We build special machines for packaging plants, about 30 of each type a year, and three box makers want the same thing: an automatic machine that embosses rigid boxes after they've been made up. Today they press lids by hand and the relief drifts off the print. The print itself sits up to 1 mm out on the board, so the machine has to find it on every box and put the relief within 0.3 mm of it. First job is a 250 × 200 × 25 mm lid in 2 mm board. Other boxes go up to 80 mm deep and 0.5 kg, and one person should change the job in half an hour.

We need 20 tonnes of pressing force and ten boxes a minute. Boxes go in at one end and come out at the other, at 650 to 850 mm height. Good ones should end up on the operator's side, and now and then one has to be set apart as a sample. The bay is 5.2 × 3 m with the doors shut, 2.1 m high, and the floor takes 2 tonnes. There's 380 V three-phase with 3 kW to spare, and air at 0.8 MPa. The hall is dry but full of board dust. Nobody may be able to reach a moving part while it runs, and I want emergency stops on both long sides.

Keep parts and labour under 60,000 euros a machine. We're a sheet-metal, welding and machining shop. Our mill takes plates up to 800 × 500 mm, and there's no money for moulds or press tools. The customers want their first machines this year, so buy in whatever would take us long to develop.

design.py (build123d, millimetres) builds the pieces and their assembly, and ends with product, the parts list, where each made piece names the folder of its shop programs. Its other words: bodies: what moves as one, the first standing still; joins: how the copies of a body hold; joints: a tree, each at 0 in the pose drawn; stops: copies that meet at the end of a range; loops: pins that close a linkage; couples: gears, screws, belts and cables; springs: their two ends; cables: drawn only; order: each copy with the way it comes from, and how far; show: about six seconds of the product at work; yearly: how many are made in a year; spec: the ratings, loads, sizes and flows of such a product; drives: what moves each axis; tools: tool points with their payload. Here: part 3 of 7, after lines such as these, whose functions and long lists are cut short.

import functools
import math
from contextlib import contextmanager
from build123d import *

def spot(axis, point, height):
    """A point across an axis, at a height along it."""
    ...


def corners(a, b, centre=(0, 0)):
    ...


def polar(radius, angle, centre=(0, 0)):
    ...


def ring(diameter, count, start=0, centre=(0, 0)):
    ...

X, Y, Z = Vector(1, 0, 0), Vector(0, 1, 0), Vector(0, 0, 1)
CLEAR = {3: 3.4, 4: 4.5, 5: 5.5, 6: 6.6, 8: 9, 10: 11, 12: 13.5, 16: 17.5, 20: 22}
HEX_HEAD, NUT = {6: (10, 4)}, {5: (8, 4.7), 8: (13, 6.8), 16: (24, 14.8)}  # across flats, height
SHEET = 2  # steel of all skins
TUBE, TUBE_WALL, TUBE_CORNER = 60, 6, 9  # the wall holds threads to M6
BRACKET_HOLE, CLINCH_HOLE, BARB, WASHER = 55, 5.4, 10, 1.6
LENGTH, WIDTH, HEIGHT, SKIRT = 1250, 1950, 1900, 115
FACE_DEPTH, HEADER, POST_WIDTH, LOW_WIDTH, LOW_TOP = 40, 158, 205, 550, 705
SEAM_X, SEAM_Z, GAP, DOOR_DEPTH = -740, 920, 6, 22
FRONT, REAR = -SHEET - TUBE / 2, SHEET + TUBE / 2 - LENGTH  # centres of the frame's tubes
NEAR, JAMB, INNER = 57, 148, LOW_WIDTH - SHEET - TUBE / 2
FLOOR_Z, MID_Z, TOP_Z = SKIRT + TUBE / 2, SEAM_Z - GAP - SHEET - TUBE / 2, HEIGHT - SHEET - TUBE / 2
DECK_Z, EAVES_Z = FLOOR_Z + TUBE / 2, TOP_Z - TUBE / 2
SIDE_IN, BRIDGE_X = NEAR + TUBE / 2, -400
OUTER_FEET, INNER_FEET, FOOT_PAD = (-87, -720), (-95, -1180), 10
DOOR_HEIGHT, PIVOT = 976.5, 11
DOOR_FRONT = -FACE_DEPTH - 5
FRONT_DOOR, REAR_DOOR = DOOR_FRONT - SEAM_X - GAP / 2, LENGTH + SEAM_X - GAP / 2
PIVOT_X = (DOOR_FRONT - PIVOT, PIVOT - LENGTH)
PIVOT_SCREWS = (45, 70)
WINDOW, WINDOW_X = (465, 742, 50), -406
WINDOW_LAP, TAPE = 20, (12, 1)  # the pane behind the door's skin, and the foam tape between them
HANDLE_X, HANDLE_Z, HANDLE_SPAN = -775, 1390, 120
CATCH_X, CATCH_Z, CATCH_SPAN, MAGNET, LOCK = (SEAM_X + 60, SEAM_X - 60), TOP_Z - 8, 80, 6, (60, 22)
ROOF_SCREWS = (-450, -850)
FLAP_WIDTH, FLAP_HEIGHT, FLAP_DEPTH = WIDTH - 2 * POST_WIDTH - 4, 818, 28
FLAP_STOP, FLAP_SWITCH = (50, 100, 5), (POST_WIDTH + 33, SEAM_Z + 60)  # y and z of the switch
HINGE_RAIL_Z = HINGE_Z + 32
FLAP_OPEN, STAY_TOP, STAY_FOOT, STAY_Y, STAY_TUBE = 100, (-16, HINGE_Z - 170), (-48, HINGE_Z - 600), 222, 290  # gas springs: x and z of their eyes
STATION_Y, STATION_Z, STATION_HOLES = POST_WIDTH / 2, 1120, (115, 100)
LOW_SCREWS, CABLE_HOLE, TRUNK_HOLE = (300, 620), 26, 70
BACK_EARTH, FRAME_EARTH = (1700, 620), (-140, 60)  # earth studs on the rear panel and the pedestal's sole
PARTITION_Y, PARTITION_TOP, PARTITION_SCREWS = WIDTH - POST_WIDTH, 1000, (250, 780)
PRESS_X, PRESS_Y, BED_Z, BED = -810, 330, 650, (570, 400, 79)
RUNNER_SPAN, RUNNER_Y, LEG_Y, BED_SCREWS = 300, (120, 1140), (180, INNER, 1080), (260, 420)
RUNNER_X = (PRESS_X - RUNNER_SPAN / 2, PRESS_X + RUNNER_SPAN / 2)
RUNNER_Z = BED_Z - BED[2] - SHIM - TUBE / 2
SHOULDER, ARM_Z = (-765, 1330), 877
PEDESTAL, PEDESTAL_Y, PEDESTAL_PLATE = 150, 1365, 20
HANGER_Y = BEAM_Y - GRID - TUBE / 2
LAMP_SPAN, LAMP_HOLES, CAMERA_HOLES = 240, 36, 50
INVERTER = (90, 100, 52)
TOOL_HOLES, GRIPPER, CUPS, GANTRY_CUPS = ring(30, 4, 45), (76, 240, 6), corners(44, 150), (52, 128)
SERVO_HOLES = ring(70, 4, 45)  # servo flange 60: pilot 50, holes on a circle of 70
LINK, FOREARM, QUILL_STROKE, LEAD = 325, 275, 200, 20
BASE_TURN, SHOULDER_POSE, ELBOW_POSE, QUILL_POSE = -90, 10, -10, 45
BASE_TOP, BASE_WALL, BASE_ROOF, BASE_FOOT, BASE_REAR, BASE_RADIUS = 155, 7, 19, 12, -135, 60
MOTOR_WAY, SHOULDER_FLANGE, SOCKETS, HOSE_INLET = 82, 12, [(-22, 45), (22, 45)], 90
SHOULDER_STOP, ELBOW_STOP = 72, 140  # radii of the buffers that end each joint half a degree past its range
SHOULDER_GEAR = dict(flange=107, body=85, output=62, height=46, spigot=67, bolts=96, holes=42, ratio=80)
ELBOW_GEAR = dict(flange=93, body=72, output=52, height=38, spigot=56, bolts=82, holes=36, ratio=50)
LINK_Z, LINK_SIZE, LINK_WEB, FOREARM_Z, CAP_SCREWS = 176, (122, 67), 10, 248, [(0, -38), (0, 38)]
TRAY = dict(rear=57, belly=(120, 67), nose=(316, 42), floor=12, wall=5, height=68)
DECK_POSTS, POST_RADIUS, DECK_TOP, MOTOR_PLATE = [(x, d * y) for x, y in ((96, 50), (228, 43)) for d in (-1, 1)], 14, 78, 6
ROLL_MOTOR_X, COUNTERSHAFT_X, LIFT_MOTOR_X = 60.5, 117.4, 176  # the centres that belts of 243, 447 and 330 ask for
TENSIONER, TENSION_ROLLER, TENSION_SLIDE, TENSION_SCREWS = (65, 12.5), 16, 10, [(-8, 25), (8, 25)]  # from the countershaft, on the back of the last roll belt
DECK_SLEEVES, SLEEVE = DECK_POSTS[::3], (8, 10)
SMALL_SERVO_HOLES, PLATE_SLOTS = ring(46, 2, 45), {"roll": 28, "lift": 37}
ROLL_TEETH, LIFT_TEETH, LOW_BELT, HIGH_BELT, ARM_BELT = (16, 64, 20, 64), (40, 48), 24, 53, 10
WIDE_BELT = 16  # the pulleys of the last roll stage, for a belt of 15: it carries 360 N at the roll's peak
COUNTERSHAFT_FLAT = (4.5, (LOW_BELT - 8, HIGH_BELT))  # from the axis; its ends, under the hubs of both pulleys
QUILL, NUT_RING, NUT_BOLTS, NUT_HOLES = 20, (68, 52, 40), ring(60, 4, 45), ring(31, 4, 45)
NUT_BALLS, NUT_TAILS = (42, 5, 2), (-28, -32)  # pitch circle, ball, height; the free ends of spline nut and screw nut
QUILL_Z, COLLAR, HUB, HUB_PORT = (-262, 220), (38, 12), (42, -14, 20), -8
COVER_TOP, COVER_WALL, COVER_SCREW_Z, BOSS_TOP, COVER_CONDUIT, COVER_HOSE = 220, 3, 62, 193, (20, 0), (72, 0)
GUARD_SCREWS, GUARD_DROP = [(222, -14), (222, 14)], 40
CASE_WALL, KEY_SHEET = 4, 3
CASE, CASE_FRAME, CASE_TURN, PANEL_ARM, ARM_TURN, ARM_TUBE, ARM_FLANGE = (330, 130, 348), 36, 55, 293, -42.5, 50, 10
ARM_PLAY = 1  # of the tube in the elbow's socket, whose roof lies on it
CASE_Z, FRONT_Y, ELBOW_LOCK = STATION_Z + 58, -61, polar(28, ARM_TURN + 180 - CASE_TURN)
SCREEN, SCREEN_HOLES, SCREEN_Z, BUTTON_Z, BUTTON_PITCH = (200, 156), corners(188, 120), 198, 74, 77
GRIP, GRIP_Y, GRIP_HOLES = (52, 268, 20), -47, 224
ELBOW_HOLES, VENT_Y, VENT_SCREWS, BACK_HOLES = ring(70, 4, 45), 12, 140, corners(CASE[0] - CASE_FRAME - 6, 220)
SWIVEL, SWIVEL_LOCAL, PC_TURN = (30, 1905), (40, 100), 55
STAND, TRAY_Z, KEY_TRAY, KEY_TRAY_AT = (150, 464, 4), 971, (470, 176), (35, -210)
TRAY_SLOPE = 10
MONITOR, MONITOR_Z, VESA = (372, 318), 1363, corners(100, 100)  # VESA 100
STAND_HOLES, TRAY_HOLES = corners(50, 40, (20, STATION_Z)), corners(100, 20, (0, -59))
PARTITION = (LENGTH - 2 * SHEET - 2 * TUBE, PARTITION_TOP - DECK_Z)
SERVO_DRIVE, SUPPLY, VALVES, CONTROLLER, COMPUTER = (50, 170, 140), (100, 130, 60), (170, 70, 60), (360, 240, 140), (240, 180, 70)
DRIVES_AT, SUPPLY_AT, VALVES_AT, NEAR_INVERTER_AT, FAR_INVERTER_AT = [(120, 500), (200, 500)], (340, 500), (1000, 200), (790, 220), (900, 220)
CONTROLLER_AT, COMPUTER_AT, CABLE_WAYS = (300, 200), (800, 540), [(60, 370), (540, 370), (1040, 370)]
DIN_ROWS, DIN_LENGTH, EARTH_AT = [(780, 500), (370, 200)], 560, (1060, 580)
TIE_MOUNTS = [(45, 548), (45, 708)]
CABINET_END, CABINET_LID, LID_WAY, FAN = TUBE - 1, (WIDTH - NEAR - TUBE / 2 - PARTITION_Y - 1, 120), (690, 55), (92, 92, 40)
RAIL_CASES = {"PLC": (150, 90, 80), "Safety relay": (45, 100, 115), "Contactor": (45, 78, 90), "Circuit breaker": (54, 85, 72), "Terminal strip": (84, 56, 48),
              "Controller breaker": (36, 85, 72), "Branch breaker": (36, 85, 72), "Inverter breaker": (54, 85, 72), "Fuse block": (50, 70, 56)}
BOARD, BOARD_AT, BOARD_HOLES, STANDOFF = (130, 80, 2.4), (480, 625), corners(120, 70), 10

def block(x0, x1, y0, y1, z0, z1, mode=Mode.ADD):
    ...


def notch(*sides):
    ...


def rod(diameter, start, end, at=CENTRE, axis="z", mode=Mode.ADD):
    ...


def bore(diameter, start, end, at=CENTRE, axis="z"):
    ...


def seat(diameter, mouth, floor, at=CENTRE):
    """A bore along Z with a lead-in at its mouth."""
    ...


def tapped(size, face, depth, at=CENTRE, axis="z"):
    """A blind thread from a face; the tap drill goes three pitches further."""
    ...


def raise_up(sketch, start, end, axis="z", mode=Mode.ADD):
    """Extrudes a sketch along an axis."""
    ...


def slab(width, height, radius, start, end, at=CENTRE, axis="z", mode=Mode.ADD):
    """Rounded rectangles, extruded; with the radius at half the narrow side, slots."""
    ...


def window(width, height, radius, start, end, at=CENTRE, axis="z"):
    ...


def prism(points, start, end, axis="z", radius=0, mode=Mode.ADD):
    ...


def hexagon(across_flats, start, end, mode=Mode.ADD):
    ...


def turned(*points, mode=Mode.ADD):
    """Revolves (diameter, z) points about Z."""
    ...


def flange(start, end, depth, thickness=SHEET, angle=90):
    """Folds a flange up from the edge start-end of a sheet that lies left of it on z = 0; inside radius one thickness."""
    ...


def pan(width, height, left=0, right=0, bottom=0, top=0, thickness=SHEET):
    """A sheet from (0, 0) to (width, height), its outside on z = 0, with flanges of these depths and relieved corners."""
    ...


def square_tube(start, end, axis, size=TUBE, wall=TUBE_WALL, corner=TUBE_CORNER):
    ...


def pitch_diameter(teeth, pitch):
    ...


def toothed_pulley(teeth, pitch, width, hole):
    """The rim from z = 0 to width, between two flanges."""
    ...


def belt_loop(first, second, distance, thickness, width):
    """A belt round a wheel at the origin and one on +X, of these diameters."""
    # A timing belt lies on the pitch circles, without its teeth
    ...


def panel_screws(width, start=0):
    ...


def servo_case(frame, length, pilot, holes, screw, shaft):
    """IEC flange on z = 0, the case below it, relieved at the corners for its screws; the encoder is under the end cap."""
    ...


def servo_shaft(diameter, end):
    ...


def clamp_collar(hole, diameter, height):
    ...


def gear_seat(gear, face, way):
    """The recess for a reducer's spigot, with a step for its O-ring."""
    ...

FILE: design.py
def gear_housing(gear):
    """Circular spline and the outer ring of the crossed-roller bearing; z = 0 is its mounting face."""
    inside, top = gear["spigot"] - 8, gear["height"] - 4
    turned((inside, -3), (gear["spigot"] - 1, -3), (gear["spigot"], -2.5), (gear["spigot"], 0), (gear["flange"], 0), (gear["flange"], 10), (gear["body"], 10), (gear["body"], top), (gear["output"] + 0.06, top),
           (gear["output"] + 0.06, 31.03), (gear["output"] + 10.06, 26), (gear["output"] + 0.06, 20.97), (gear["output"] + 0.06, 17), (inside, 17))
    bore(CLEAR[5], 0, 10, ring(gear["bolts"], 8, 22.5))


def gear_output(gear):
    """Flexspline and the inner ring."""
    cup, top = gear["spigot"] - 8.1, gear["height"]
    turned((cup - 1.4, 0), (cup, 0), (cup, 18), (gear["output"], 18), (gear["output"], 21), (gear["output"] + 10, 26), (gear["output"], 31), (gear["output"], top), (19.98, top), (19.98, top + 2.5), (19, top + 3), (0, top + 3), (0, 22), (cup - 1.4, 22))
    bore(6, top - 12, top, ring(gear["holes"], 6))


def wave_generator(gear):
    turned((14.04, -2), (26, -2), (26, 2), (gear["spigot"] - 9.6, 2), (gear["spigot"] - 9.6, 12), (14.04, 12))
    block(6.02, 8, -5, 5, -2, 12)


def make_shoulder_reducer():
    with BuildPart() as housing:
        gear_housing(SHOULDER_GEAR)
    return housing.part


def make_shoulder_flexspline():
    with BuildPart() as output:
        gear_output(SHOULDER_GEAR)
    return output.part


def make_shoulder_wave_generator():
    with BuildPart() as generator:
        wave_generator(SHOULDER_GEAR)
    return generator.part


def make_elbow_reducer():
    with BuildPart() as housing:
        gear_housing(ELBOW_GEAR)
    return housing.part


def make_elbow_flexspline():
    with BuildPart() as output:
        gear_output(ELBOW_GEAR)
    return output.part


def make_elbow_wave_generator():
    with BuildPart() as generator:
        wave_generator(ELBOW_GEAR)
    return generator.part


def make_shoulder_o_ring():
    with BuildPart() as seal:
        Torus(SHOULDER_GEAR["spigot"] / 2 + 0.75, 0.75)
    return seal.part


def make_elbow_o_ring():
    with BuildPart() as seal:
        Torus(ELBOW_GEAR["spigot"] / 2 + 0.75, 0.75)
    return seal.part


def link_seats():
    """The heights of the two reducers' output faces."""
    return BASE_TOP + SHOULDER_FLANGE + SHOULDER_GEAR["height"], FOREARM_Z - ELBOW_GEAR["height"]


def make_first_link():
    width, height = LINK_SIZE
    top, (shoulder, elbow) = LINK_Z + height, link_seats()
    with BuildPart() as link:
        slab(LINK + width, width, width / 2, LINK_Z, top, [(LINK / 2, 0)])
        chamfer(link.edges().group_by(Axis.Z)[-1], 3)
        bore(SHOULDER_GEAR["flange"] + 5, LINK_Z, shoulder)
        bore(62, shoulder + LINK_WEB, top)
        bore(ELBOW_GEAR["flange"] + 5, elbow, top, [(LINK, 0)])
        bore(62, LINK_Z, elbow - LINK_WEB, [(LINK, 0)])
        seat(20, shoulder, top)
        seat(20, elbow, LINK_Z, [(LINK, 0)])
        bore(CLEAR[6], LINK_Z, top, ring(SHOULDER_GEAR["holes"], 6) + ring(ELBOW_GEAR["holes"], 6, 0, (LINK, 0)))
        for length, x in ((78, 124), (100, 219)):  # two pockets and a rib
            window(length, width - 12, 14, LINK_Z, top - 7, [(x, 0)])
        tapped(8, LINK_Z, 12, [(SHOULDER_STOP, 0)])
        tapped(4, top, -9, CAP_SCREWS)
        tapped(4, LINK_Z, 9, [(LINK, y) for _, y in CAP_SCREWS])
    return link.part


def make_link_cap():
    with BuildPart() as cap:
        rod(92, 0, SHEET)
        bore(CLEAR[4], 0, SHEET, CAP_SCREWS)
    return cap.part


def forearm_outline(inset, z=0, nose_back=0, corner=14):
    """Round at the elbow, bellied at the sides and blunt at the nose."""
    rear, (belly_x, belly), (nose_x, nose) = TRAY["rear"] - inset, TRAY["belly"], TRAY["nose"]
    tip = nose_x - inset - nose_back
    with BuildSketch(Plane.XY.offset(z), mode=Mode.PRIVATE) as outline:
        with BuildLine():
            ThreePointArc(polar(rear, 99), (-rear, 0), polar(rear, -99))
            for side in (-1, 1):
                ThreePointArc(polar(rear, side * 99), (belly_x, side * (belly - inset)), (tip, side * (nose - inset)))
            Line((tip, inset - nose), (tip, nose - inset))
        make_face()
        fillet(outline.vertices().group_by(Axis.X)[-1], corner)
    return outline.sketch


def cover_screws():
    """Each as a point on the tray's wall and the way out."""
    (belly_x, belly), z = TRAY["belly"], COVER_SCREW_Z
    return [(Vector(belly_x, d * belly, z), Y * d) for d in (-1, 1)] + [(Vector(-TRAY["rear"], 0, z), -X), (Vector(TRAY["nose"][0], 0, z), X)]


def tension_screws():
    return [(COUNTERSHAFT_X + TENSIONER[0] + x, TENSIONER[1] + y) for x, y in TENSION_SCREWS]


def make_forearm():
    floor, height = TRAY["floor"], TRAY["height"]
    with BuildPart() as tray:
        raise_up(forearm_outline(0), 0, height)
        chamfer(tray.edges().group_by(Axis.Z)[0], 3)
        with BuildSketch() as room:
            add(forearm_outline(TRAY["wall"], corner=9))
            with Locations(*DECK_POSTS):
                Circle(POST_RADIUS, mode=Mode.SUBTRACT)
            fillet([v for v in room.vertices() if min(math.dist((v.X, v.Y), p) for p in DECK_POSTS) < POST_RADIUS + 0.1], 8.5)
        raise_up(room.sketch, floor, height, mode=Mode.SUBTRACT)
        seat(50.02, floor, 0)
        gear_seat(ELBOW_GEAR, 0, 1)
        bore(5, 0, floor, SERVO_HOLES + ring(ELBOW_GEAR["bolts"], 8, 22.5))
        seat(21.98, floor, floor - 7, [(COUNTERSHAFT_X, 0)])
        bore(18, 0, floor, [(COUNTERSHAFT_X, 0)])
        seat(NUT_RING[1] + 0.02, 0, floor, [(FOREARM, 0)])
        bore(4, 0, floor, [(FOREARM + x, y) for x, y in NUT_BOLTS] + GUARD_SCREWS + tension_screws())
        bore(8, 0, floor, [(ELBOW_STOP, 0)])
        tapped(5, height, -18, DECK_POSTS)
        bore(SLEEVE[0], height - SLEEVE[1] / 2, height, DECK_SLEEVES)
        for point, out in cover_screws():
            with Locations(Plane(point, z_dir=out)):
                Cylinder(2, 2 * TRAY["wall"] + 2, mode=Mode.SUBTRACT)
    return tray.part


def plate_screws(kind, x):
    return [(x, d * PLATE_SLOTS[kind]) for d in (-1, 1)]


def make_motor_deck():
    low = TRAY["height"]
    half = [(38, 36), (84, 62), (108, 62), (238, 55), (310, 32)]
    with BuildPart() as deck:
        prism([(x, -y) for x, y in half] + half[::-1], low, DECK_TOP, radius=6)
        bore(34, low, DECK_TOP, [(ROLL_MOTOR_X, 0)])
        bore(54, low, DECK_TOP, [(LIFT_MOTOR_X, 0)])
        seat(22.03, low, low + 7, [(COUNTERSHAFT_X, 0)])  # the deck slides over the countershaft's upper bearing
        bore(18, low, DECK_TOP, [(COUNTERSHAFT_X, 0)])
        seat(NUT_RING[1] + 0.02, DECK_TOP, low, [(FOREARM, 0)])
        bore(CLEAR[5], low, DECK_TOP, DECK_POSTS)
        bore(SLEEVE[0] + 0.02, low, low + SLEEVE[1] / 2 + 0.5, DECK_SLEEVES)  # they bring the two nuts onto one axis
        bore(4, low, DECK_TOP, [(FOREARM + x, y) for x, y in NUT_BOLTS] + plate_screws("roll", ROLL_MOTOR_X) + plate_screws("lift", LIFT_MOTOR_X))
    return deck.part


def sliding_plate(kind, frame, pilot, holes, screw):
    """It slides in its slots to tension the belt."""
    slab(frame + 2, 2 * PLATE_SLOTS[kind] + 13, 5, 0, MOTOR_PLATE)
    bore(pilot + 0.3, 0, MOTOR_PLATE)
    bore(screw, 0, MOTOR_PLATE, holes)
    window(8.5, CLEAR[4], CLEAR[4] / 2, 0, MOTOR_PLATE, plate_screws(kind, 0))


def make_roll_motor_plate():
    with BuildPart() as plate:
        sliding_plate("roll", 40, 30, SMALL_SERVO_HOLES, 4)
    return plate.part


def make_lift_motor_plate():
    with BuildPart() as plate:
        sliding_plate("lift", 60, 50, SERVO_HOLES, 5)
    return plate.part


def make_servo_200():
    with BuildPart() as case:
        servo_case(60, 105, 50, SERVO_HOLES, 5, 14)
    return case.part


def make_servo_200_shaft():
    with BuildPart() as shaft:
        servo_shaft(14, 30)
    return shaft.part


def make_servo_100():
    with BuildPart() as case:
        servo_case(40, 85, 30, SMALL_SERVO_HOLES, 4, 8)
    return case.part


def make_servo_100_shaft():
    with BuildPart() as shaft:
        servo_shaft(8, 25)
    return shaft.part


def hub_pulley(teeth, hole, hub, screw, width=ARM_BELT):
    toothed_pulley(teeth, 3, width, hole + 0.02)
    rod(hub, width + 1, width + 8)
    bore(hole + 0.02, width + 1, width + 8)
    bore(screw, 0, hub / 2, [(0, width + 4.5)], "x")


def nut_pulley(teeth, width=ARM_BELT):
    toothed_pulley(teeth, 3, width, QUILL + 2)
    rod(NUT_RING[2] + 5, -4, -1)
    seat(NUT_RING[2] + 0.02, -4, -2)  # centres it on the nut
    bore(QUILL + 2, -2, -1)
    bore(CLEAR[4], -2, ARM_BELT + 1, NUT_HOLES)


def make_roll_motor_pulley():
    with BuildPart() as pulley:
        hub_pulley(ROLL_TEETH[0], 8, 18, 3)
    return pulley.part


def make_countershaft_wheel():
    with BuildPart() as pulley:
        hub_pulley(ROLL_TEETH[1], 10, 24, 4)
    return pulley.part


def make_countershaft_pinion():
    with BuildPart() as pulley:
        hub_pulley(ROLL_TEETH[2], 10, 22, 4, WIDE_BELT)
    return pulley.part


def make_spline_nut_pulley():
    with BuildPart() as pulley:
        nut_pulley(ROLL_TEETH[3], WIDE_BELT)
        bore(NUT_RING[2] + 5, ARM_BELT + 1, WIDE_BELT + 1)  # takes the screws' heads
    return pulley.part


def make_lift_motor_pulley():
    with BuildPart() as pulley:
        hub_pulley(LIFT_TEETH[0], 14, 26, 4)
    return pulley.part


def make_screw_nut_pulley():
    with BuildPart() as pulley:
        nut_pulley(LIFT_TEETH[1])
    return pulley.part


def arm_belt(first, second, distance):
    belt_loop(pitch_diameter(first, 3), pitch_diameter(second, 3), distance, 1.3, ARM_BELT - 1)


def make_roll_first_belt():
    with BuildPart() as belt:
        arm_belt(*ROLL_TEETH[:2], COUNTERSHAFT_X - ROLL_MOTOR_X)
    return belt.part


def tangent(first, a, second, b):
    """The angle at which a line leaves two circles of radii a and b on its right; a negative radius lies on its left."""
    return math.degrees(math.atan2(second[1] - first[1], second[0] - first[0]) + math.acos((a - b) / math.dist(first, second)))


def make_roll_second_belt():
    """The tension roller bends one run inward."""
    near, far, thickness = (0, 0), (FOREARM - COUNTERSHAFT_X, 0), 1.3
    with BuildPart() as belt:
        for grow, mode in ((thickness, Mode.ADD), (0, Mode.SUBTRACT)):
            a, b = (pitch_diameter(teeth, 3) / 2 + grow for teeth in ROLL_TEETH[2:])
            c = grow - thickness - TENSION_ROLLER / 2
            onto, off, back = tangent(near, a, TENSIONER, c), tangent(TENSIONER, c, far, b), tangent(far, b, near, a)
            with BuildSketch(mode=Mode.PRIVATE) as loop:
                with BuildLine():
                    Line(polar(a, onto), polar(c, onto, TENSIONER))
                    ThreePointArc(*[polar(c, angle, TENSIONER) for angle in (onto, (onto + off) / 2, off)])
                    Line(polar(c, off, TENSIONER), polar(b, off, far))
                    ThreePointArc(*[polar(b, angle, far) for angle in (off, 0, back)])
                    Line(polar(b, back, far), polar(a, back))
                    ThreePointArc(*[polar(a, angle) for angle in (back, 180, onto)])
                make_face()
            raise_up(loop.sketch, 0, WIDE_BELT - 1, mode=mode)
    return belt.part


def make_tension_slide():
    with BuildPart() as slide:
        slab(30, 46, 4, 0, TENSION_SLIDE, [(0, 14)])
        bore(6, 0, TENSION_SLIDE)
        window(5, 13, 2.5, 0, TENSION_SLIDE, TENSION_SCREWS)
    return slide.part


def make_tension_stud():
    neck, top = WIDE_BELT + 2.55, WIDE_BELT + 5
    with BuildPart() as stud:
        turned((0, -9), (5, -9), (6, -8.5), (6, 0), (12, 0), (12, 1.45), (8, 1.45), (8, neck), (12, neck), (12, top), (0, top))
        hexagon(3, top - 3, top, Mode.SUBTRACT)
    return stud.part


def make_tension_roller():
    with BuildPart() as roller:
        turned((8.06, 1.5), (TENSION_ROLLER, 1.5), (TENSION_ROLLER, WIDE_BELT + 2.5), (8.06, WIDE_BELT + 2.5))
    return roller.part


def make_lift_belt():
    with BuildPart() as belt:
        arm_belt(*LIFT_TEETH, FOREARM - LIFT_MOTOR_X)
    return belt.part


def make_countershaft():
    low, high = TRAY["floor"], TRAY["height"]
    with BuildPart() as shaft:
        turned((0, low - 7), (7, low - 7), (8, low - 6.5), (8, low), (10, low), (10, high), (8, high), (8, high + 6.5), (7, high + 7), (0, high + 7))
        notch(COUNTERSHAFT_FLAT[0], 6, -5, 5, *COUNTERSHAFT_FLAT[1])
    return shaft.part


def make_bearing_outer_ring():
    with BuildPart() as outer:
        turned((12.56, 0), (21.4, 0), (22, 0.3), (22, 6.7), (21.4, 7), (12.56, 7))
    return outer.part


def make_bearing_inner_ring():
    with BuildPart() as inner:
        turned((8, 0), (12.5, 0), (12.5, 7), (8, 7))
    return inner.part


def raceway():
    circle, ball, z = NUT_BALLS
    with Locations((0, 0, z)):
        Torus(circle / 2, ball / 2 + 0.03, mode=Mode.SUBTRACT)


def make_nut_bearing_balls():
    circle, ball, z = NUT_BALLS
    with BuildPart() as cage:
        turned((circle - 1, z - 3.5), (circle + 1, z - 3.5), (circle + 1, z + 3.5), (circle - 1, z + 3.5))
        with Locations((0, 0, z)), PolarLocations(circle / 2, 16, 360 / 32):
            Sphere(ball / 2, rotation=(0, 90, 0))
    return cage.part


def make_nut_support_ring():
    """The angular-contact outer ring of either nut; its flange bears on z = 0."""
    outer, pilot, nut = NUT_RING
    with BuildPart() as support:
        turned((nut + 4, -6), (outer, -6), (outer, 0), (pilot, 0), (pilot, 9.5), (pilot - 1, 10), (nut + 4, 10))
        raceway()
        bore(CLEAR[4], -6, 0, NUT_BOLTS)
    return support.part

def rotary_nut(start, end):
    nut = NUT_RING[2]
    turned((QUILL + 0.04, start), (nut - 2, start), (nut, start + 1), (nut, end), (QUILL + 0.04, end))
    raceway()
    bore(4, end - 10, end, NUT_HOLES)


def make_spline_nut():
    with BuildPart() as nut:
        rotary_nut(NUT_TAILS[0], LOW_BELT - 2)
        for side in (-1, 1):
            block(-0.97, 0.97, side * (QUILL / 2 - 0.9), side * (QUILL / 2 + 1), NUT_TAILS[0], LOW_BELT - 2)
    return nut.part


def make_screw_nut():
    with BuildPart() as nut:
        rotary_nut(NUT_TAILS[1], DECK_TOP - HIGH_BELT - ARM_BELT - 2)
    return nut.part


def make_quill():
    """Tool end 20 h7, bore 14, with a 1 mm flat."""
    # The ball track that winds round it is left off
    low, high = QUILL_Z
    with BuildPart() as quill:
        turned((14, low), (QUILL - 1, low), (QUILL, low + 0.5), (QUILL, high), (14, high))
        for side in (-1, 1):
            notch(-1, 1, side * (QUILL / 2 - 1), side * QUILL, low, high)
        notch(QUILL / 2 - 1, QUILL, -5, 5, low + 5, low + 20)
    return quill.part


def make_stop_collar():
    with BuildPart() as collar:
        clamp_collar(QUILL, *COLLAR)
    return collar.part


def make_gripper_hub():
    """The vacuum comes down the quill to a barb in the floor; two cross passages share it among the cups."""
    width, low, high = HUB
    with BuildPart() as hub:
        slab(width, width, 6, low, high)
        seat(QUILL + 0.02, high, 0)
        tapped(4, low, 10, TOOL_HOLES)
        bore(6, 0, width / 2, [(0, 12)], "x")
        tapped(5, 0, -4.5)
        for axis in "xy":
            for side in (-1, 1):
                tapped(5, side * width / 2, side * -6, [(0, HUB_PORT)], axis)
            bore(4.2, -width / 2, width / 2, [(0, HUB_PORT)], axis)
    return hub.part


def cover_body(inset):
    """The hood with its falling shoulders, the spine that runs on to the quill, and the quill's boss."""
    rim, top = TRAY["height"], COVER_TOP - inset
    with BuildPart(mode=Mode.PRIVATE) as hood:
        loft([forearm_outline(inset - COVER_WALL + 0.5, rim + 4, corner=16 - inset), forearm_outline(inset + 7, top + 5, 14, 16 - inset)], ruled=True)
        with BuildSketch(Plane.XZ):
            with BuildLine():
                Polyline((100, top), (-70, top), (-70, rim), (330, rim), (330, 130 - inset))
                Spline((100, top), (200, 192 - inset), (280, 140 - inset), (330, 130 - inset), tangents=((1, 0), (1, 0)))
            make_face()
        extrude(amount=80, both=True, mode=Mode.INTERSECT)
        fillet([e for e in hood.edges() if e.bounding_box().min.Z > 110], 9 - inset)
    with BuildPart(mode=Mode.PRIVATE) as spine:
        for x, half, height in ((70, 44, top - 3), (190, 43, top - 9), (FOREARM - 6, 27, BOSS_TOP - 9 - inset)):
            with BuildSketch(Plane.YZ.offset(x)) as section:
                Polygon((inset - half - 4, 100), (half + 4 - inset, 100), (half - 3 - inset, height), (inset + 3 - half, height), align=None)
                fillet(section.vertices().group_by(Axis.Y)[-1], 14 - inset)
        loft()
        with Locations((FOREARM, 0, 100)):
            Cone(34 - inset, 26 - inset, BOSS_TOP - inset - 100, align=(Align.CENTER, Align.CENTER, Align.MIN))
    return hood.part + spine.part


def make_forearm_cover():
    rim = TRAY["height"]
    with BuildPart() as cover:
        add(cover_body(0))
        raise_up(forearm_outline(-COVER_WALL - 0.3, corner=17), COVER_SCREW_Z - 6, rim + 5)
        raise_up(forearm_outline(-0.3), COVER_SCREW_Z - 6, rim, mode=Mode.SUBTRACT)
        raise_up(forearm_outline(1), rim, rim + 5, mode=Mode.SUBTRACT)
        add(cover_body(COVER_WALL), mode=Mode.SUBTRACT)
        bore(COLLAR[0] + 3, BOSS_TOP - 10, BOSS_TOP, [(FOREARM, 0)])
        bore(25.6, COVER_TOP - 10, COVER_TOP, [COVER_CONDUIT])
        bore(8, COVER_TOP - 12, COVER_TOP, [COVER_HOSE])
        for point, out in cover_screws():
            with Locations(Plane(point, z_dir=out)):
                Cylinder(CLEAR[4] / 2, 10, mode=Mode.SUBTRACT)
    return cover.part


def make_nut_guard():
    with BuildPart() as guard:
        for inset, mode in ((0, Mode.ADD), (2.5, Mode.SUBTRACT)):
            for z, start, end, half in ((0, 176, 313, 40), (inset - GUARD_DROP, 208, 308, 32)):
                with BuildSketch(Plane.XY.offset(z)):
                    with Locations(((start + end) / 2, 0)):
                        RectangleRounded(end - start - 2 * inset, 2 * (half - inset), 14 - inset)
            loft(mode=mode)
        rod(13, -GUARD_DROP, 0, GUARD_SCREWS)
        bore(CLEAR[4], -GUARD_DROP, 0, GUARD_SCREWS)
        bore(8, -GUARD_DROP, -4, GUARD_SCREWS)
        bore(COLLAR[0] + 3, -GUARD_DROP, 0, [(FOREARM, 0)])
    return guard.part


# ---- Operator panel and PC station -----------------------------------------------------------------------


@functools.cache
def case_section():
    """The hollow profile of the case's frame: X from its outside in, with a groove for the front plate."""
    depth, inner = CASE[1] / 2, CASE_FRAME
    with BuildSketch(mode=Mode.PRIVATE) as section:
        Polygon((0, 8 - depth), (8, -depth), (inner, -depth), (inner, FRONT_Y - 0.2), (inner - 6, FRONT_Y - 0.2), (inner - 6, FRONT_Y + 3.2), (inner, FRONT_Y + 3.2), (inner, depth), (8, depth), (0, depth - 8), align=None)
        Polygon((CASE_WALL, 9.5 - depth), (9.5, 3 - depth), (inner - 9, 3 - depth), (inner - 9, FRONT_Y + 6.2), (inner - 3, FRONT_Y + 6.2), (inner - 3, depth - 6), (9.5, depth - 6), (CASE_WALL, depth - 9.5), align=None, mode=Mode.SUBTRACT)
    return section.sketch


def case_bolts(points):
    bore(CLEAR[6], 0, CASE_WALL, points, "x")
    bore(11, CASE_FRAME - 3, CASE_FRAME, points, "x")


def make_case_side():
    half = CASE[2] / 2 - CASE_FRAME
    with BuildPart() as side:
        raise_up(case_section(), -half, half)
        case_bolts([(GRIP_Y, d * GRIP_HOLES / 2) for d in (-1, 1)])
        bore(12, 0, CASE_FRAME, [(VENT_Y, 22 * k) for k in range(-2, 3)], "x")
        bore(4, 0, CASE_WALL, [(VENT_Y, d * VENT_SCREWS / 2) for d in (-1, 1)], "x")
        bore(4, CASE[1] / 2 - 6, CASE[1] / 2, [(CASE[0] / 2 - x, z) for x, z in BACK_HOLES if x > 0], "y")
    return side.part


def make_case_top():
    half = CASE[0] / 2 - CASE_FRAME
    with BuildPart() as top:
        raise_up(case_section(), -half, half)
    return top.part


def make_case_bottom():
    with BuildPart() as bottom:
        add(make_case_top())
        case_bolts(ELBOW_HOLES)
        bore(CABLE_HOLE, 0, CASE_FRAME, axis="x")
    return bottom.part


def make_case_corner():
    depth = CASE[1] / 2
    with BuildPart() as corner:
        block(0, CASE_FRAME, -depth, depth, 0, CASE_FRAME)
        fillet(corner.edges().filter_by(Axis.Y).sort_by_distance((0, 0, 0))[0], 14)
        chamfer([e for e in corner.edges() if abs(e.center().Y) > depth - 1 and max(e.center().X, e.center().Z) < CASE_FRAME - 1], 5)
        block(CASE_WALL + 0.15, CASE_FRAME - 3.15, -50, 50, CASE_FRAME, CASE_FRAME + 15)
        block(CASE_FRAME, CASE_FRAME + 15, -50, 50, CASE_WALL + 0.15, CASE_FRAME - 3.15)
        notch(8, CASE_FRAME - 7, -46, 46, 8, CASE_FRAME + 15)
        notch(8, CASE_FRAME + 15, -46, 46, 8, CASE_FRAME - 7)
    return corner.part


def make_case_front():
    half, low, high = CASE[0] / 2 - CASE_FRAME - 0.3, CASE_FRAME + 0.3, CASE[2] - CASE_FRAME - 0.3
    with BuildPart() as front:
        block(-half - 6, half + 6, low, high, 0, 3)
        block(-half, half, low - 6.3, high + 6, 0, 3)
        window(SCREEN[0] - 26, SCREEN[1] - 12, 1, 0, 3, [(0, SCREEN_Z)])
        bore(CLEAR[3], 0, 3, [(x, SCREEN_Z + y) for x, y in SCREEN_HOLES])
        bore(22.4, 0, 3, [(d * BUTTON_PITCH, BUTTON_Z) for d in (-1, 0, 1)])  # IEC 60947-5-1, 22 mm
    return front.part


def make_case_back():
    with BuildPart() as back:
        slab(CASE[0] - 24, CASE[2] - 50, 8, 0, 3)
        bore(CLEAR[4], 0, 3, BACK_HOLES)
    return back.part


def make_case_handle():
    reach, length, thickness = GRIP
    with BuildPart() as handle:
        block(0, reach, -length / 2, length / 2, 0, thickness)
        fillet(handle.edges().filter_by(Axis.Z).group_by(Axis.X)[-1], 5)
        window(2 * (reach - 18), length - 88, 6, 0, thickness)
        tapped(6, 0, 14, [(d * GRIP_HOLES / 2, thickness / 2) for d in (-1, 1)], "x")
    return handle.part


def make_vent_grille():
    with BuildPart() as grille:
        slab(50, 155, 4, 0, 4)
        with Locations(*[(0, 9 * k, 2) for k in range(-6, 7)]):
            Box(38, 4, 4, mode=Mode.SUBTRACT)
        bore(CLEAR[4], 0, 4, [(0, d * VENT_SCREWS / 2) for d in (-1, 1)])
    return grille.part


def make_touch_screen():
    with BuildPart() as panel:
        slab(*SCREEN, 4, 0, 6)
        slab(SCREEN[0] - 26.4, SCREEN[1] - 12.4, 1, -34, 0)
        bore(3, 0, 4.5, SCREEN_HOLES)
        notch(-77, 77, -42, 54, 5, 6)
        notch(-79, 79, -44, 56, 4.2, 5)
    return panel.part


def make_touch_glass():
    with BuildPart() as glass:
        block(-79, 79, -44, 56, 4.2, 5)
    return glass.part


def push_button(*head):
    """Its bezel bears on z = 0; the contact block stands behind the plate."""
    turned((0, -48), (20, -48), (20, -14), (22, -14), (22, 0), *head)


def make_start_button():
    with BuildPart() as button:
        push_button((32, 0), (32, 9), (29, 12), (24, 12), (23, 14), (0, 15))
    return button.part


def make_emergency_stop():
    with BuildPart() as button:
        push_button((32, 0), (32, 10), (22, 12), (22, 19), (41, 20), (41, 28), (34, 33), (0, 35))
    return button.part


def make_stop_button():
    with BuildPart() as button:
        push_button((30, 0), (30, 9), (27, 12), (23, 12), (22, 16), (0, 17))
    return button.part


def make_button_nut():
    with BuildPart() as nut:
        hexagon(28, 0, 6)
        bore(22, 0, 6)
    return nut.part


def make_arm_elbow():
    z = STATION_Z - CASE_Z
    with BuildPart() as elbow:
        turned((0, -104), (78, -104), (86, -99), (86, -92), (84, -91), (86, -90), (86, -30), (92, -30), (92, -22), (90, -21), (92, -20), (92, 0), (24, 0), (24, -80), (0, -80))
        bore(10, -43, -40, [(0, -80)], "y")
        rod(8, -42.5, -40, [(0, -80)], "y")  # the screw that holds its lower cover
        bore(6, -16, 0, ELBOW_HOLES)
        bore(8, -104, z, [ELBOW_LOCK])
        with Locations(Rotation(0, 0, ARM_TURN + 180 - CASE_TURN)):
            with Locations((35, 0, z - ARM_PLAY / 2)):
                Box(40, ARM_TUBE + ARM_PLAY, ARM_TUBE + ARM_PLAY, mode=Mode.SUBTRACT)
            with Locations((10, 0, z)):
                Box(20, 24, 24, mode=Mode.SUBTRACT)
    return elbow.part


def make_support_arm():
    with BuildPart() as arm:
        square_tube(-ARM_TUBE, PANEL_ARM - 15, "x", ARM_TUBE, 3, 5)
        split(bisect_by=Plane((0, 0, 0), z_dir=(*polar(1, -ARM_TURN), 0)))
    return arm.part


def make_arm_flange():
    with BuildPart() as plate:
        slab(STATION_HOLES[0] + 28, STATION_HOLES[1] + 28, 8, 0, ARM_FLANGE)
        bore(CLEAR[6], 0, ARM_FLANGE, corners(*STATION_HOLES))
        bore(CABLE_HOLE + 4, 0, ARM_FLANGE)
    return plate.part


def make_swivel_wall_part():
    pivot = [(SWIVEL[1] - WIDTH + STATION_Y, SWIVEL[0])]
    with BuildPart() as wall:
        slab(STATION_HOLES[0] + 28, STATION_HOLES[1] + 28, 8, 0, 6)
        for side in (-1, 1):
            rod(30, side * 30, side * 40, pivot, "y")
            block(pivot[0][0] - 15, pivot[0][0] + 15, side * 30, side * 40, 0, SWIVEL[0])
        rod(12, -40, 40, pivot, "y")
        bore(CLEAR[6], 0, 6, corners(*STATION_HOLES))
        bore(CABLE_HOLE + 4, 0, 6)
    return wall.part


def make_swivel_arm():
    (x, y), low, high = SWIVEL_LOCAL, STATION_Z - 30, STATION_Z + 30
    with BuildPart() as arm:
        rod(30, low, high, [SWIVEL_LOCAL])
        prism([(-15, STAND[2]), (55, STAND[2]), (55, 20), (x + 10, y), (x - 10, y), (20, 20), (-15, 20)], low, high)
        bore(12, low, high, [SWIVEL_LOCAL])
        bore(6, STAND[2], STAND[2] + 12, STAND_HOLES, "y")
    return arm.part


def sloped(y, z):
    """Tips the keyboard's tray about the centre of the stand's bend."""
    return Pos(0, y, z) * Rotation(TRAY_SLOPE, 0, 0) * Pos(0, -y, -z)


def make_monitor_stand():
    width, height, thickness = STAND
    with BuildPart() as stand:
        block(0, width, 2 * thickness, height, 0, thickness)
        flange((0, 2 * thickness), (width, 2 * thickness), 150, thickness, 90 - TRAY_SLOPE)
        bore(CLEAR[4], 0, thickness, [(width / 2 + x, MONITOR_Z - TRAY_Z + z) for x, z in VESA])
        bore(CLEAR[6], 0, thickness, [(width / 2 + x, z - TRAY_Z) for x, z in STAND_HOLES])
        with Locations(sloped(2 * thickness, 2 * thickness)):
            bore(4, 0, thickness, [(width / 2 + x, thickness - y) for x, y in TRAY_HOLES], "y")
    return stand.part


def make_keyboard_tray():
    with BuildPart() as tray:
        pan(*KEY_TRAY, bottom=18, top=18, thickness=KEY_SHEET)
        bore(CLEAR[4], 0, KEY_SHEET, [(KEY_TRAY[0] / 2 - KEY_TRAY_AT[0] + x, y - KEY_TRAY_AT[1]) for x, y in TRAY_HOLES])
    return tray.part


def make_monitor():
    with BuildPart() as monitor:
        slab(250, 220, 20, 0, 30)
        slab(*MONITOR, 5, 30, 48)
        notch(-170, 170, -138, 144, 46, 48)
        bore(4, 0, 10, VESA)
    return monitor.part


def make_monitor_glass():
    with BuildPart() as glass:
        block(-170, 170, -138, 144, 46, 47)
    return glass.part


def make_keyboard():
    with BuildPart() as keyboard:
        slab(390, 124, 6, 0, 16)
        with Locations((0, 0, 19)), GridLocations(21, 22, 18, 5):
            Box(17, 17, 6)
    return keyboard.part


def make_mouse():
    with BuildPart() as mouse:
        slab(60, 108, 28, 0, 34)
        fillet(mouse.edges().group_by(Axis.Z)[-1], 22)
    return mouse.part


# ---- Switchgear, sensors and air -------------------------------------------------------------------------


def ears(size, centre=(0, 0)):
    return [(centre[0], centre[1] + d * (size[1] / 2 + 8)) for d in (-1, 1)]


def wall_unit(size, terminals):
    """A case with two ears, cooling slots and a row of plugs; its back is on z = 0."""
    width, height, depth = size
    slab(width, height, 3, 0, depth - 8)
    slab(min(width, 60), height + 30, 4, 0, 3)
    bore(CLEAR[4], 0, 3, ears(size))
    with Locations((0, -height / 4, depth - 4)), GridLocations(width / (terminals + 0.3), 1, terminals, 1):
        Box(0.6 * width / terminals, height / 4, 8)
    with Locations((0, height / 4, depth - 8)), GridLocations(1, 7, 1, 4):
        Box(0.7 * width, 3, 4, mode=Mode.SUBTRACT)


def rail_unit(width, height, depth):
    """A case whose two spring catches snap over a 35 mm top-hat rail (IEC 60715)."""
    block(-width / 2, width / 2, -height / 2, height / 2, 3, 0.7 * depth)
    block(-width / 2, width / 2, -22, 22, 0.7 * depth, depth)
    half = [(17.8, 3), (17, 5.5), (17, 6.5), (17.5, 6.5), (17.5, 7.5)]
    prism(half + [(-y, z) for y, z in half[::-1]], -width / 2, width / 2, "x", mode=Mode.SUBTRACT)
    for side in (-1, 1):
        notch(-width / 2, width / 2, side * 19, side * 20.5, 3, 18)
        notch(-width / 2, width / 2, side * 16.5, side * 17.5, 7.5, 18)


def partition_nuts():
    """Where the units in the cabinet are screwed on, and where those on the cabin's side."""
    inside = [(SERVO_DRIVE, p) for p in DRIVES_AT] + [(SUPPLY, SUPPLY_AT), (INVERTER, NEAR_INVERTER_AT), (INVERTER, FAR_INVERTER_AT)]
    outside = [(CONTROLLER, CONTROLLER_AT), (COMPUTER, COMPUTER_AT), (VALVES, VALVES_AT)]
    return [p for unit in inside for p in ears(*unit)] + [p for row in DIN_ROWS for p in din_screws(row)] + [EARTH_AT], [p for unit in outside for p in ears(*unit)] + TIE_MOUNTS


def make_partition():
    width, height = PARTITION
    depth = WIDTH - NEAR - PARTITION_Y
    with BuildPart() as wall:
        pan(width, height, left=depth + 20, right=depth + 20)
        notch(0, width, MID_Z - TUBE / 2 - DECK_Z - 5, height, depth - TUBE / 2 - 5, depth + 20)
        bore(CLEAR[6], 0, width, [(z - DECK_Z, depth) for z in PARTITION_SCREWS], "x")
        window(440, 96, 10, width - SHEET, width, [(350, 68)], "x")  # to the inlet, the isolator and the fan
        bore(CLINCH_HOLE, 0, SHEET, sum(partition_nuts(), []))
        bore(4.2, 0, SHEET, [(BOARD_AT[0] + x, BOARD_AT[1] + y) for x, y in BOARD_HOLES])
        bore(TRUNK_HOLE, 0, SHEET, CABLE_WAYS)
    return wall.part


def make_cabinet_lid():
    """With the floor, the end strip and the two screwed side panels it closes the cabinet."""
    with BuildPart() as lid:
        pan(PARTITION[0] + CABINET_END, CABINET_LID[0], top=CABINET_LID[1])
        bore(TRUNK_HOLE, 0, SHEET, [LID_WAY])
    return lid.part


def make_cabinet_floor():
    with BuildPart() as floor:
        block(2 * SHEET, PARTITION[0] - 2 * SHEET, SHEET, WIDTH - NEAR - PARTITION_Y + 20, 0, SHEET)
    return floor.part


def make_cabinet_strip():
    with BuildPart() as strip:
        block(0, CABINET_END, 0, PARTITION[1], 0, SHEET)
    return strip.part


def make_cabinet_fan():
    with BuildPart() as fan:
        slab(*FAN[:2], 6, 0, FAN[2])
        slab(30, FAN[1] + 30, 4, 0, 3)
        bore(CLEAR[4], 0, 3, ears(FAN))
        with Locations((0, 0, FAN[2])), GridLocations(1, 10, 1, 7):
            Box(76, 6, 16, mode=Mode.SUBTRACT)
    return fan.part


def din_screws(row=(0, 0)):
    return [(row[0] + d * (DIN_LENGTH / 2 - 12), row[1]) for d in (-1, 1)]


def make_din_rail():
    half = [(13.5, 0), (13.5, 6.5), (17.5, 6.5), (17.5, 7.5), (12.5, 7.5), (12.5, 1)]
    with BuildPart() as rail:
        prism(half + [(-y, z) for y, z in half[::-1]], -DIN_LENGTH / 2, DIN_LENGTH / 2, "x")
        bore(CLEAR[4], 0, 1, din_screws())
    return rail.part


def make_plc():
    with BuildPart() as unit:
        rail_unit(*RAIL_CASES["PLC"])
    return unit.part


def make_safety_relay():
    with BuildPart() as unit:
        rail_unit(*RAIL_CASES["Safety relay"])
    return unit.part


def make_contactor():
    with BuildPart() as unit:
        rail_unit(*RAIL_CASES["Contactor"])
    return unit.part


def make_circuit_breaker():
    with BuildPart() as unit:
        rail_unit(*RAIL_CASES["Circuit breaker"])
    return unit.part


def make_terminal_strip():
    with BuildPart() as unit:
        rail_unit(*RAIL_CASES["Terminal strip"])
    return unit.part


def make_controller_breaker():
    with BuildPart() as unit:
        rail_unit(*RAIL_CASES["Controller breaker"])
    return unit.part


def make_branch_breaker():
    with BuildPart() as unit:
        rail_unit(*RAIL_CASES["Branch breaker"])
    return unit.part


def make_inverter_breaker():
    with BuildPart() as unit:
        rail_unit(*RAIL_CASES["Inverter breaker"])
    return unit.part


def make_fuse_block():
    with BuildPart() as unit:
        rail_unit(*RAIL_CASES["Fuse block"])
    return unit.part


def make_servo_drive():
    with BuildPart() as unit:
        wall_unit(SERVO_DRIVE, 2)
    return unit.part


def make_power_supply():
    with BuildPart() as unit:
        wall_unit(SUPPLY, 5)
    return unit.part


def make_valve_island():
    with BuildPart() as unit:
        wall_unit(VALVES, 8)
    return unit.part


def make_belt_inverter():
    with BuildPart() as unit:
        wall_unit(INVERTER, 3)
    return unit.part


def make_arm_controller():
    with BuildPart() as unit:
        wall_unit(CONTROLLER, 5)
    return unit.part


def make_vision_pc():
    with BuildPart() as unit:
        wall_unit(COMPUTER, 6)
    return unit.part


def make_valve_board():
    with BuildPart() as board:
        slab(*BOARD[:2], 3, 0, BOARD[2])
        bore(3.2, 0, BOARD[2], BOARD_HOLES)
    return board.part


def make_board_spacer():
    with BuildPart() as spacer:
        rod(4.2, 0, STANDOFF)
        bore(3, 0, STANDOFF)
    return spacer.part


def make_isolator():
    with BuildPart() as switch:
        push_button((60, 0), (60, 10), (0, 10))
        slab(14, 56, 5, 10, 32)
    return switch.part


def make_mains_gland():
    with BuildPart() as gland:
        turned((13, -10), (25, -10), (25, 0), (32, 0), (32, 20), (24, 28), (13, 28))
    return gland.part


def make_gland_nut():
    with BuildPart() as nut:
        hexagon(32, 0, 6)
        bore(25, 0, 6)
    return nut.part


def snap_bush(hole, grip, fingers):
    """Its collar bears on z = 0, and its barbs catch behind a sheet as thick as grip."""
    turned((hole - 3, -8), (hole - 1, -8), (hole + 0.8, -grip - 0.1), (hole - 0.2, -grip - 0.1), (hole - 0.2, 0), (hole + 4, 0), (hole + 4, 1), (hole + 2, 2), (hole - 1, 2), (hole - 3, 1))
    with PolarLocations(hole / 2, fingers):
        Box(6, 1.5, 8, align=(Align.CENTER, Align.CENTER, Align.MAX), mode=Mode.SUBTRACT)


def make_cable_bush():
    with BuildPart() as sleeve:
        snap_bush(CABLE_HOLE, SHEET, 8)
    return sleeve.part


def make_case_bush():
    with BuildPart() as sleeve:
        snap_bush(CABLE_HOLE, 3, 8)
    return sleeve.part


def make_trunk_bush():
    with BuildPart() as sleeve:
        snap_bush(TRUNK_HOLE, SHEET, 12)
    return sleeve.part


def make_earth_lug():
    with BuildPart() as lug:
        rod(9, 0, 1.5)
        block(0, 10, -2, 2, 0, 1.5)
        rod(5, 9, 18, [(0, 2.6)], "x")
        bore(4.3, 0, 1.5)
    return lug.part


def make_air_unit():
    with BuildPart() as unit:
        slab(76, 44, 5, 0, 58)
        rod(46, -120, 62, [(0, 32)], "y")
        rod(40, 58, 72)
        bore(5, 0, 10, [(-30, 0), (30, 0)])
    return unit.part


def make_camera():
    with BuildPart() as camera:
        slab(36, CAMERA_HOLES + 14, 4, 0, 5)
        slab(32, 32, 3, 0, 62)
        turned((0, 62), (30, 62), (30, 72), (36, 72), (36, 108), (28, 108), (28, 104), (0, 104))
        bore(CLEAR[5], 0, 5, [(0, d * CAMERA_HOLES / 2) for d in (-1, 1)])
    return camera.part


def make_light_bar():
    with BuildPart() as bar:
        slab(40, 2 * LAMP_HOLES + 16, 4, 0, 5)
        slab(400, 44, 4, 5, 32)
        notch(-190, 190, -16, 16, 30, 32)
        bore(CLEAR[5], 0, 5, [(0, d * LAMP_HOLES) for d in (-1, 1)])
    return bar.part


# ---- Places and order of assembly ------------------------------------------------------------------------

# Each call of put() places copies, gives them their body and adds a step to the order of assembly.
PLACES, BODIES, JOINS, ORDER, FRAMES = {}, {"frame": []}, [], [], {}
frames, benches, movers = [Location()], [ORDER], ["frame"]


def at(x=0, y=0, z=0, along=X, up=Z):
    """A place whose X lies along one direction and whose Z along another."""
    return Location(Plane((x, y, z), x_dir=along, z_dir=up))


def turn(x, y, z, angle):
    return Location((x, y, z), angle)


def facing(point, way):
    return Location(Plane(point, z_dir=way))


def world(point):
    return [round(v, 3) for v in (frames[-1] * Location(Vector(point))).position]


def heading(way):
    return [round(v, 5) for v in Vector(world(way * 1000)).sub(Vector(world((0, 0, 0)))).normalized()]


@contextmanager
def within(place=Location(), body=None):
    """What follows is placed in this frame and belongs to this body."""
    frames.append(frames[-1] * place)
    movers.append(body or movers[-1])
    yield
    frames.pop()
    movers.pop()


@contextmanager
def aside(name, way, travel):
    """What follows is built on a bench, and then brought in as one."""
    benches.append([])
    yield
    ORDER.append({"group": name, "steps": benches.pop()})
    step(["@" + name], way, travel)


def copy(piece, place=Location(), body=None):
    PLACES.setdefault(piece, []).append(frames[-1] * place)
    name = f"{piece}-{len(PLACES[piece])}"
    BODIES.setdefault(body or movers[-1], []).append(name)
    return name


def step(names, way=None, travel=0, **words):
    benches[-1].append({"put": names, **({"from": heading(way), "travel": travel} if way else {}), **words})


def put(piece, place=Location(), way=None, travel=100, body=None, **words):
    """One copy or a list of copies, brought in from one way."""
    names = [copy(piece, p, body) for p in (place if isinstance(place, list) else [place])]
    step(names, way, travel, **words)
    return names if isinstance(place, list) else names[0]


def put_unit(parts, way, travel):
    """The parts of a bought unit, (piece, place, body) each, in one step."""
    names = [copy(*part) for part in parts]
    step(names, way, travel)
    return names


def join(first, others, how):
    JOINS.extend([first, other, how] for other in ([others] if isinstance(others, str) else others))


def weld(piece, place, way, to, travel=80):
    name = put(piece, place, way, travel)
    join(name, to, "weld")
    return name


def screws(kind, size, length, points, way, deep=0):
    """Screws whose heads bear at these points and look this way. In the arm, the press and the drives they get medium thread-locker."""
    return put(f"{kind} screw M{size}x{length}", [facing(p, way) for p in points], way, length + 2 + deep)


def clinch(sheet, points, way, travel=10):
    """Self-clinching nuts on the face of a sheet that looks this way."""
    join(sheet, put("Clinch nut", [facing(p, way) for p in points], way, travel), "press")


def level(points, height, axis="z"):
    return [spot(axis, p, height) for p in points]


def hammer_nuts(points, way, slot, size=6):
    """Dropped into a slot at these points of a profile's face, and turned a quarter."""
    for p in points:
        put(f"Hammer nut M{size}", at(*p, slot, way), way, 12, turn={"at": world(p), "axis": heading(way), "angle": 90})


def slot_mount(piece, place, points, way, slot, grip, kind="Cap", size=6):
    """A piece that is screwed to hammer nuts through a thickness of grip."""
    hammer_nuts(points, way, slot, size)
    name = put(piece, place, way, 60)
    screws(kind, size, max(n for n in (10, 12, 14, 16, 18, 20, 25, 30, 35, 40, 45, 50, 60, 70) if n <= grip + 11.5), [Vector(p) + way * grip for p in points], way)
    return name


def brace(place):
    """A corner bracket between an upright and what lies on it."""
    with within(place):
        hammer_nuts([(BRACKET_HOLE, 0, 0)], -Z, X)
        hammer_nuts([(0, 0, -BRACKET_HOLE)], X, Z)
        put("Corner bracket", at(), X - Z, 60)
        screws("Cap", 6, 16, [(BRACKET_HOLE, 0, -6)], -Z)
        screws("Cap", 6, 16, [(6, 0, -BRACKET_HOLE)], X, 70)


JOINTS, COUPLES, DRIVES, STOPS, LOOPS, SPRINGS, TOOLS = [], [], [], [], [], [], []


def joint(name, kind, on, point, axis, span=None, **words):
    """A joint that moves the body of its own name."""
    JOINTS.append({"name": name, "type": kind, "on": on, "moves": name, "at": world(point), "axis": heading(axis), **({"range": span} if span else {}), **words})


def drive(name, by, rated, peak, speed, **words):
    DRIVES.append({"joint": name, "by": by, "rated": rated, "peak": peak, "speed": speed, **words})


def couple(follows, leads, between, **words):
    COUPLES.append({"follows": follows, "drive": leads, "between": between, **words})


def both_sides():
    """y of a place on the near side, and the way out, for each side of the cabin."""
    return [(lambda y: y, -Y), (lambda y: WIDTH - y, Y)]


def on_front(y, z, x=0):
    """A pan whose outside looks along +X; y and z are its lower corner on the +Y side."""
    return at(x, y, z, -Y, -X)


def stand_on_feet(points, z):
    for x, y in points:
        with aside(f"foot {len(PLACES.get('Levelling foot', [])) + 1}", -Z, 60):
            put("Levelling foot", at(x, y, 0))
            put("Nut M16", at(x, y, z - FOOT_PAD - NUT[16][1]), Z, 70)


def weld_frame():
    """MIG welded, the pads drilled, then powder-coated as one with the blue skins."""
    back = put("Cross rail", at(REAR, 0, FLOOR_Z))
    rails, inners, posts, tops, jambs, bars, feet = [], [], [], [], [], [], []
    for side, out in both_sides():
        rails.append(weld("Floor rail", at(0, side(NEAR), FLOOR_Z), out, back))
        inners.append(weld("Inner floor rail", at(0, side(INNER), FLOOR_Z), Z, back))
        start = min(side(NEAR), side(INNER)) + TUBE / 2
        bars.append([weld("Short floor bar", at(x, start, FLOOR_Z), Z, [rails[-1], inners[-1]]) for x in (FRONT, *RUNNER_X)])
        for rail, y, xs in ((rails[-1], NEAR, OUTER_FEET), (inners[-1], INNER, (INNER_FEET[0], INNER_FEET[1] + TUBE / 2))):
            for x in xs:
                weld("Foot pad", at(x, side(y), SKIRT), -Z, rail, 20)
                feet.append((x, side(y)))
    for k, x in enumerate(RUNNER_X):
        bars.append(weld("Long floor bar", at(x, 0, FLOOR_Z), Z, inners))
        legs = [weld("Stand leg", at(x, y, 0), Z, under) for y, under in zip(LEG_Y, (bars[0][k + 1], inners[0], bars[-1]))]
        runner = weld("Stand runner", at(x, 0, RUNNER_Z), Z, legs)
        weld("Deck riser", at(x, PRESS_Y, RUNNER_Z + TUBE), Z, runner)
    sole = weld("Pedestal sole", at(PRESS_X, PEDESTAL_Y, DECK_Z), Z, [*bars[2:], inners[1]])
    column = weld("Pedestal column", at(SHOULDER[0], PEDESTAL_Y, 0), Z, sole)
    weld("Pedestal plate", turn(*SHOULDER, ARM_Z, BASE_TURN), Z, column)
    for k, (side, out) in enumerate(both_sides()):
        pair = [weld("Front post", turn(FRONT, side(NEAR), 0, 180 * k), Z, rails[k]), weld("Rear post", at(REAR, side(NEAR), 0), Z, rails[k])]
        waist = weld("Waist rail", at(0, side(NEAR), MID_Z), out, pair)
        middle = weld("Door post", at(SEAM_X, side(NEAR), 0), Z, waist)
        tops.append(weld("Top rail", at(0, side(NEAR), TOP_Z), Z, [*pair, middle]))
        jambs.append(weld("Jamb", turn(FRONT, side(JAMB), 0, 180 * k), Z, bars[k][0]))
        weld("Opening post", at(FRONT, side(INNER), 0), Z, inners[k])
        posts.append(pair[0])
        for x, post in zip(PIVOT_X, pair):
            weld("Pivot lug", at(x, side(PIVOT), (SEAM_Z - GAP, SEAM_Z - 1)[k], X, (Z, -Z)[k]), out, post, 40)
    hinge_rail = weld("Hinge rail", at(FRONT, 0, HINGE_RAIL_Z), X, posts + jambs)
    front = weld("Cross rail", at(FRONT, 0, TOP_Z), Z, tops)
    for piece, x in (("Cross rail", REAR), ("Camera bridge", BRIDGE_X)):
        weld("Hanger", at(x, HANGER_Y, 0), X, weld(piece, at(x, 0, TOP_Z), Z, tops))
    weld("Header", on_front(WIDTH, HEIGHT - HEADER), X, [hinge_rail, front])
    for k, y in enumerate((POST_WIDTH, WIDTH)):
        inward = (Y, -Y)[k]
        weld("Stay post", at(STAY_FOOT[0], (STAY_Y, WIDTH - STAY_Y)[k], STAY_FOOT[1], X, inward), inward, jambs[k], 30)
        skin = weld("Post skin", on_front(y, LOW_TOP + 1), X, [posts[k], jambs[k]])
        weld("Flap stop", at(-FLAP_DEPTH, (POST_WIDTH, WIDTH - POST_WIDTH)[k], FLAP_SWITCH[1], inward, -X), inward, skin, 30)
    stand_on_feet(feet, SKIRT)
    earth_stud(at(PRESS_X + FRAME_EARTH[0], PEDESTAL_Y + FRAME_EARTH[1], DECK_Z + FOOT_PAD, Y))


def hang_doors():
    put("Roof", at(0, 0, HEIGHT - SHEET), Z)
    screws("Button", 5, 10, [(x, y, HEIGHT) for x in ROOF_SCREWS for y in (NEAR, WIDTH - NEAR)], Z)
    for k, (side, out) in enumerate(both_sides()):
        for piece, width, start in (("Front lower panel", FRONT_DOOR, SEAM_X + GAP / 2), ("Rear lower panel", REAR_DOOR, -LENGTH)):
            put(piece, at(start + width * (1 - k), side(0), SKIRT - SHEET, X * (2 * k - 1), -out), out)
            for z, way in ((SEAM_Z - GAP, Z), (SKIRT - SHEET, -Z)):
                screws("Button", 5, 10, [(x, side(NEAR), z) for x in panel_screws(width, start)], way)
        for n, (piece, front) in enumerate((("Window door", DOOR_FRONT), ("Handle door", SEAM_X - GAP / 2))):
            name = f"{('near', 'far')[k]} {piece.lower()}"
            join(put("Pivot pin", at(PIVOT_X[n], side(PIVOT), SEAM_Z - 1), Z, 10), f"Pivot lug-{2 * k + n + 1}", "press")
            switch = put("Door switch", at(CATCH_X[n], side(NEAR - TUBE / 2), CATCH_Z, X, out), out, 40)
            screws("Cap", 4, 10, [(CATCH_X[n] + d * CATCH_SPAN / 2, side(NEAR - TUBE / 2 - 5), CATCH_Z) for d in (-1, 1)], out)
            benches.append([])
            with within(at(front, side(0), SEAM_Z + DOOR_HEIGHT * k, -X, -out), name):
                leaf = put(piece)
                if n:
                    centre = (SEAM_X - GAP / 2 - HANDLE_X, HANDLE_Z - SEAM_Z)
                    put("Door handle", at(*centre, 0, -X, -Z), -Z)
                    screws("Button", 6, 12, [(centre[0], centre[1] + d * HANDLE_SPAN / 2, SHEET) for d in (-1, 1)], Z)
                else:
                    centre = (DOOR_FRONT - WINDOW_X, DOOR_HEIGHT / 2)
                    tape = put("Glazing tape", at(*centre, SHEET), Z)
                    join(tape, [leaf, put("Door window", at(*centre, SHEET + TAPE[1]), Z)], "glue")
            magnet = put("Door magnet", at(CATCH_X[n], side(SHEET), CATCH_Z, X, -out), -out, 40, name)
            join(magnet, leaf, "glue")
            ORDER.append({"group": name, "steps": benches.pop()})
            step(["@" + name], path=[[0, 0, 11], list(out * 100)])
            put("Top pivot", turn(PIVOT_X[n], side(PIVOT), HEIGHT, 180 * k), Z, 30)
            screws("Button", 5, 16, [(PIVOT_X[n], side(NEAR + d * (PIVOT_SCREWS[1] - NEAR)), HEIGHT + 3) for d in (-1, 1)], Z)
            joint(name, "hinge", "frame", (PIVOT_X[n], side(PIVOT), SEAM_Z), Z * (1 - 2 * n) * (1 - 2 * k), [0, (100, 203)[n]], holds_by=[switch, magnet])
            STOPS.append({"joint": name, "at": 0, "between": [magnet, switch]})
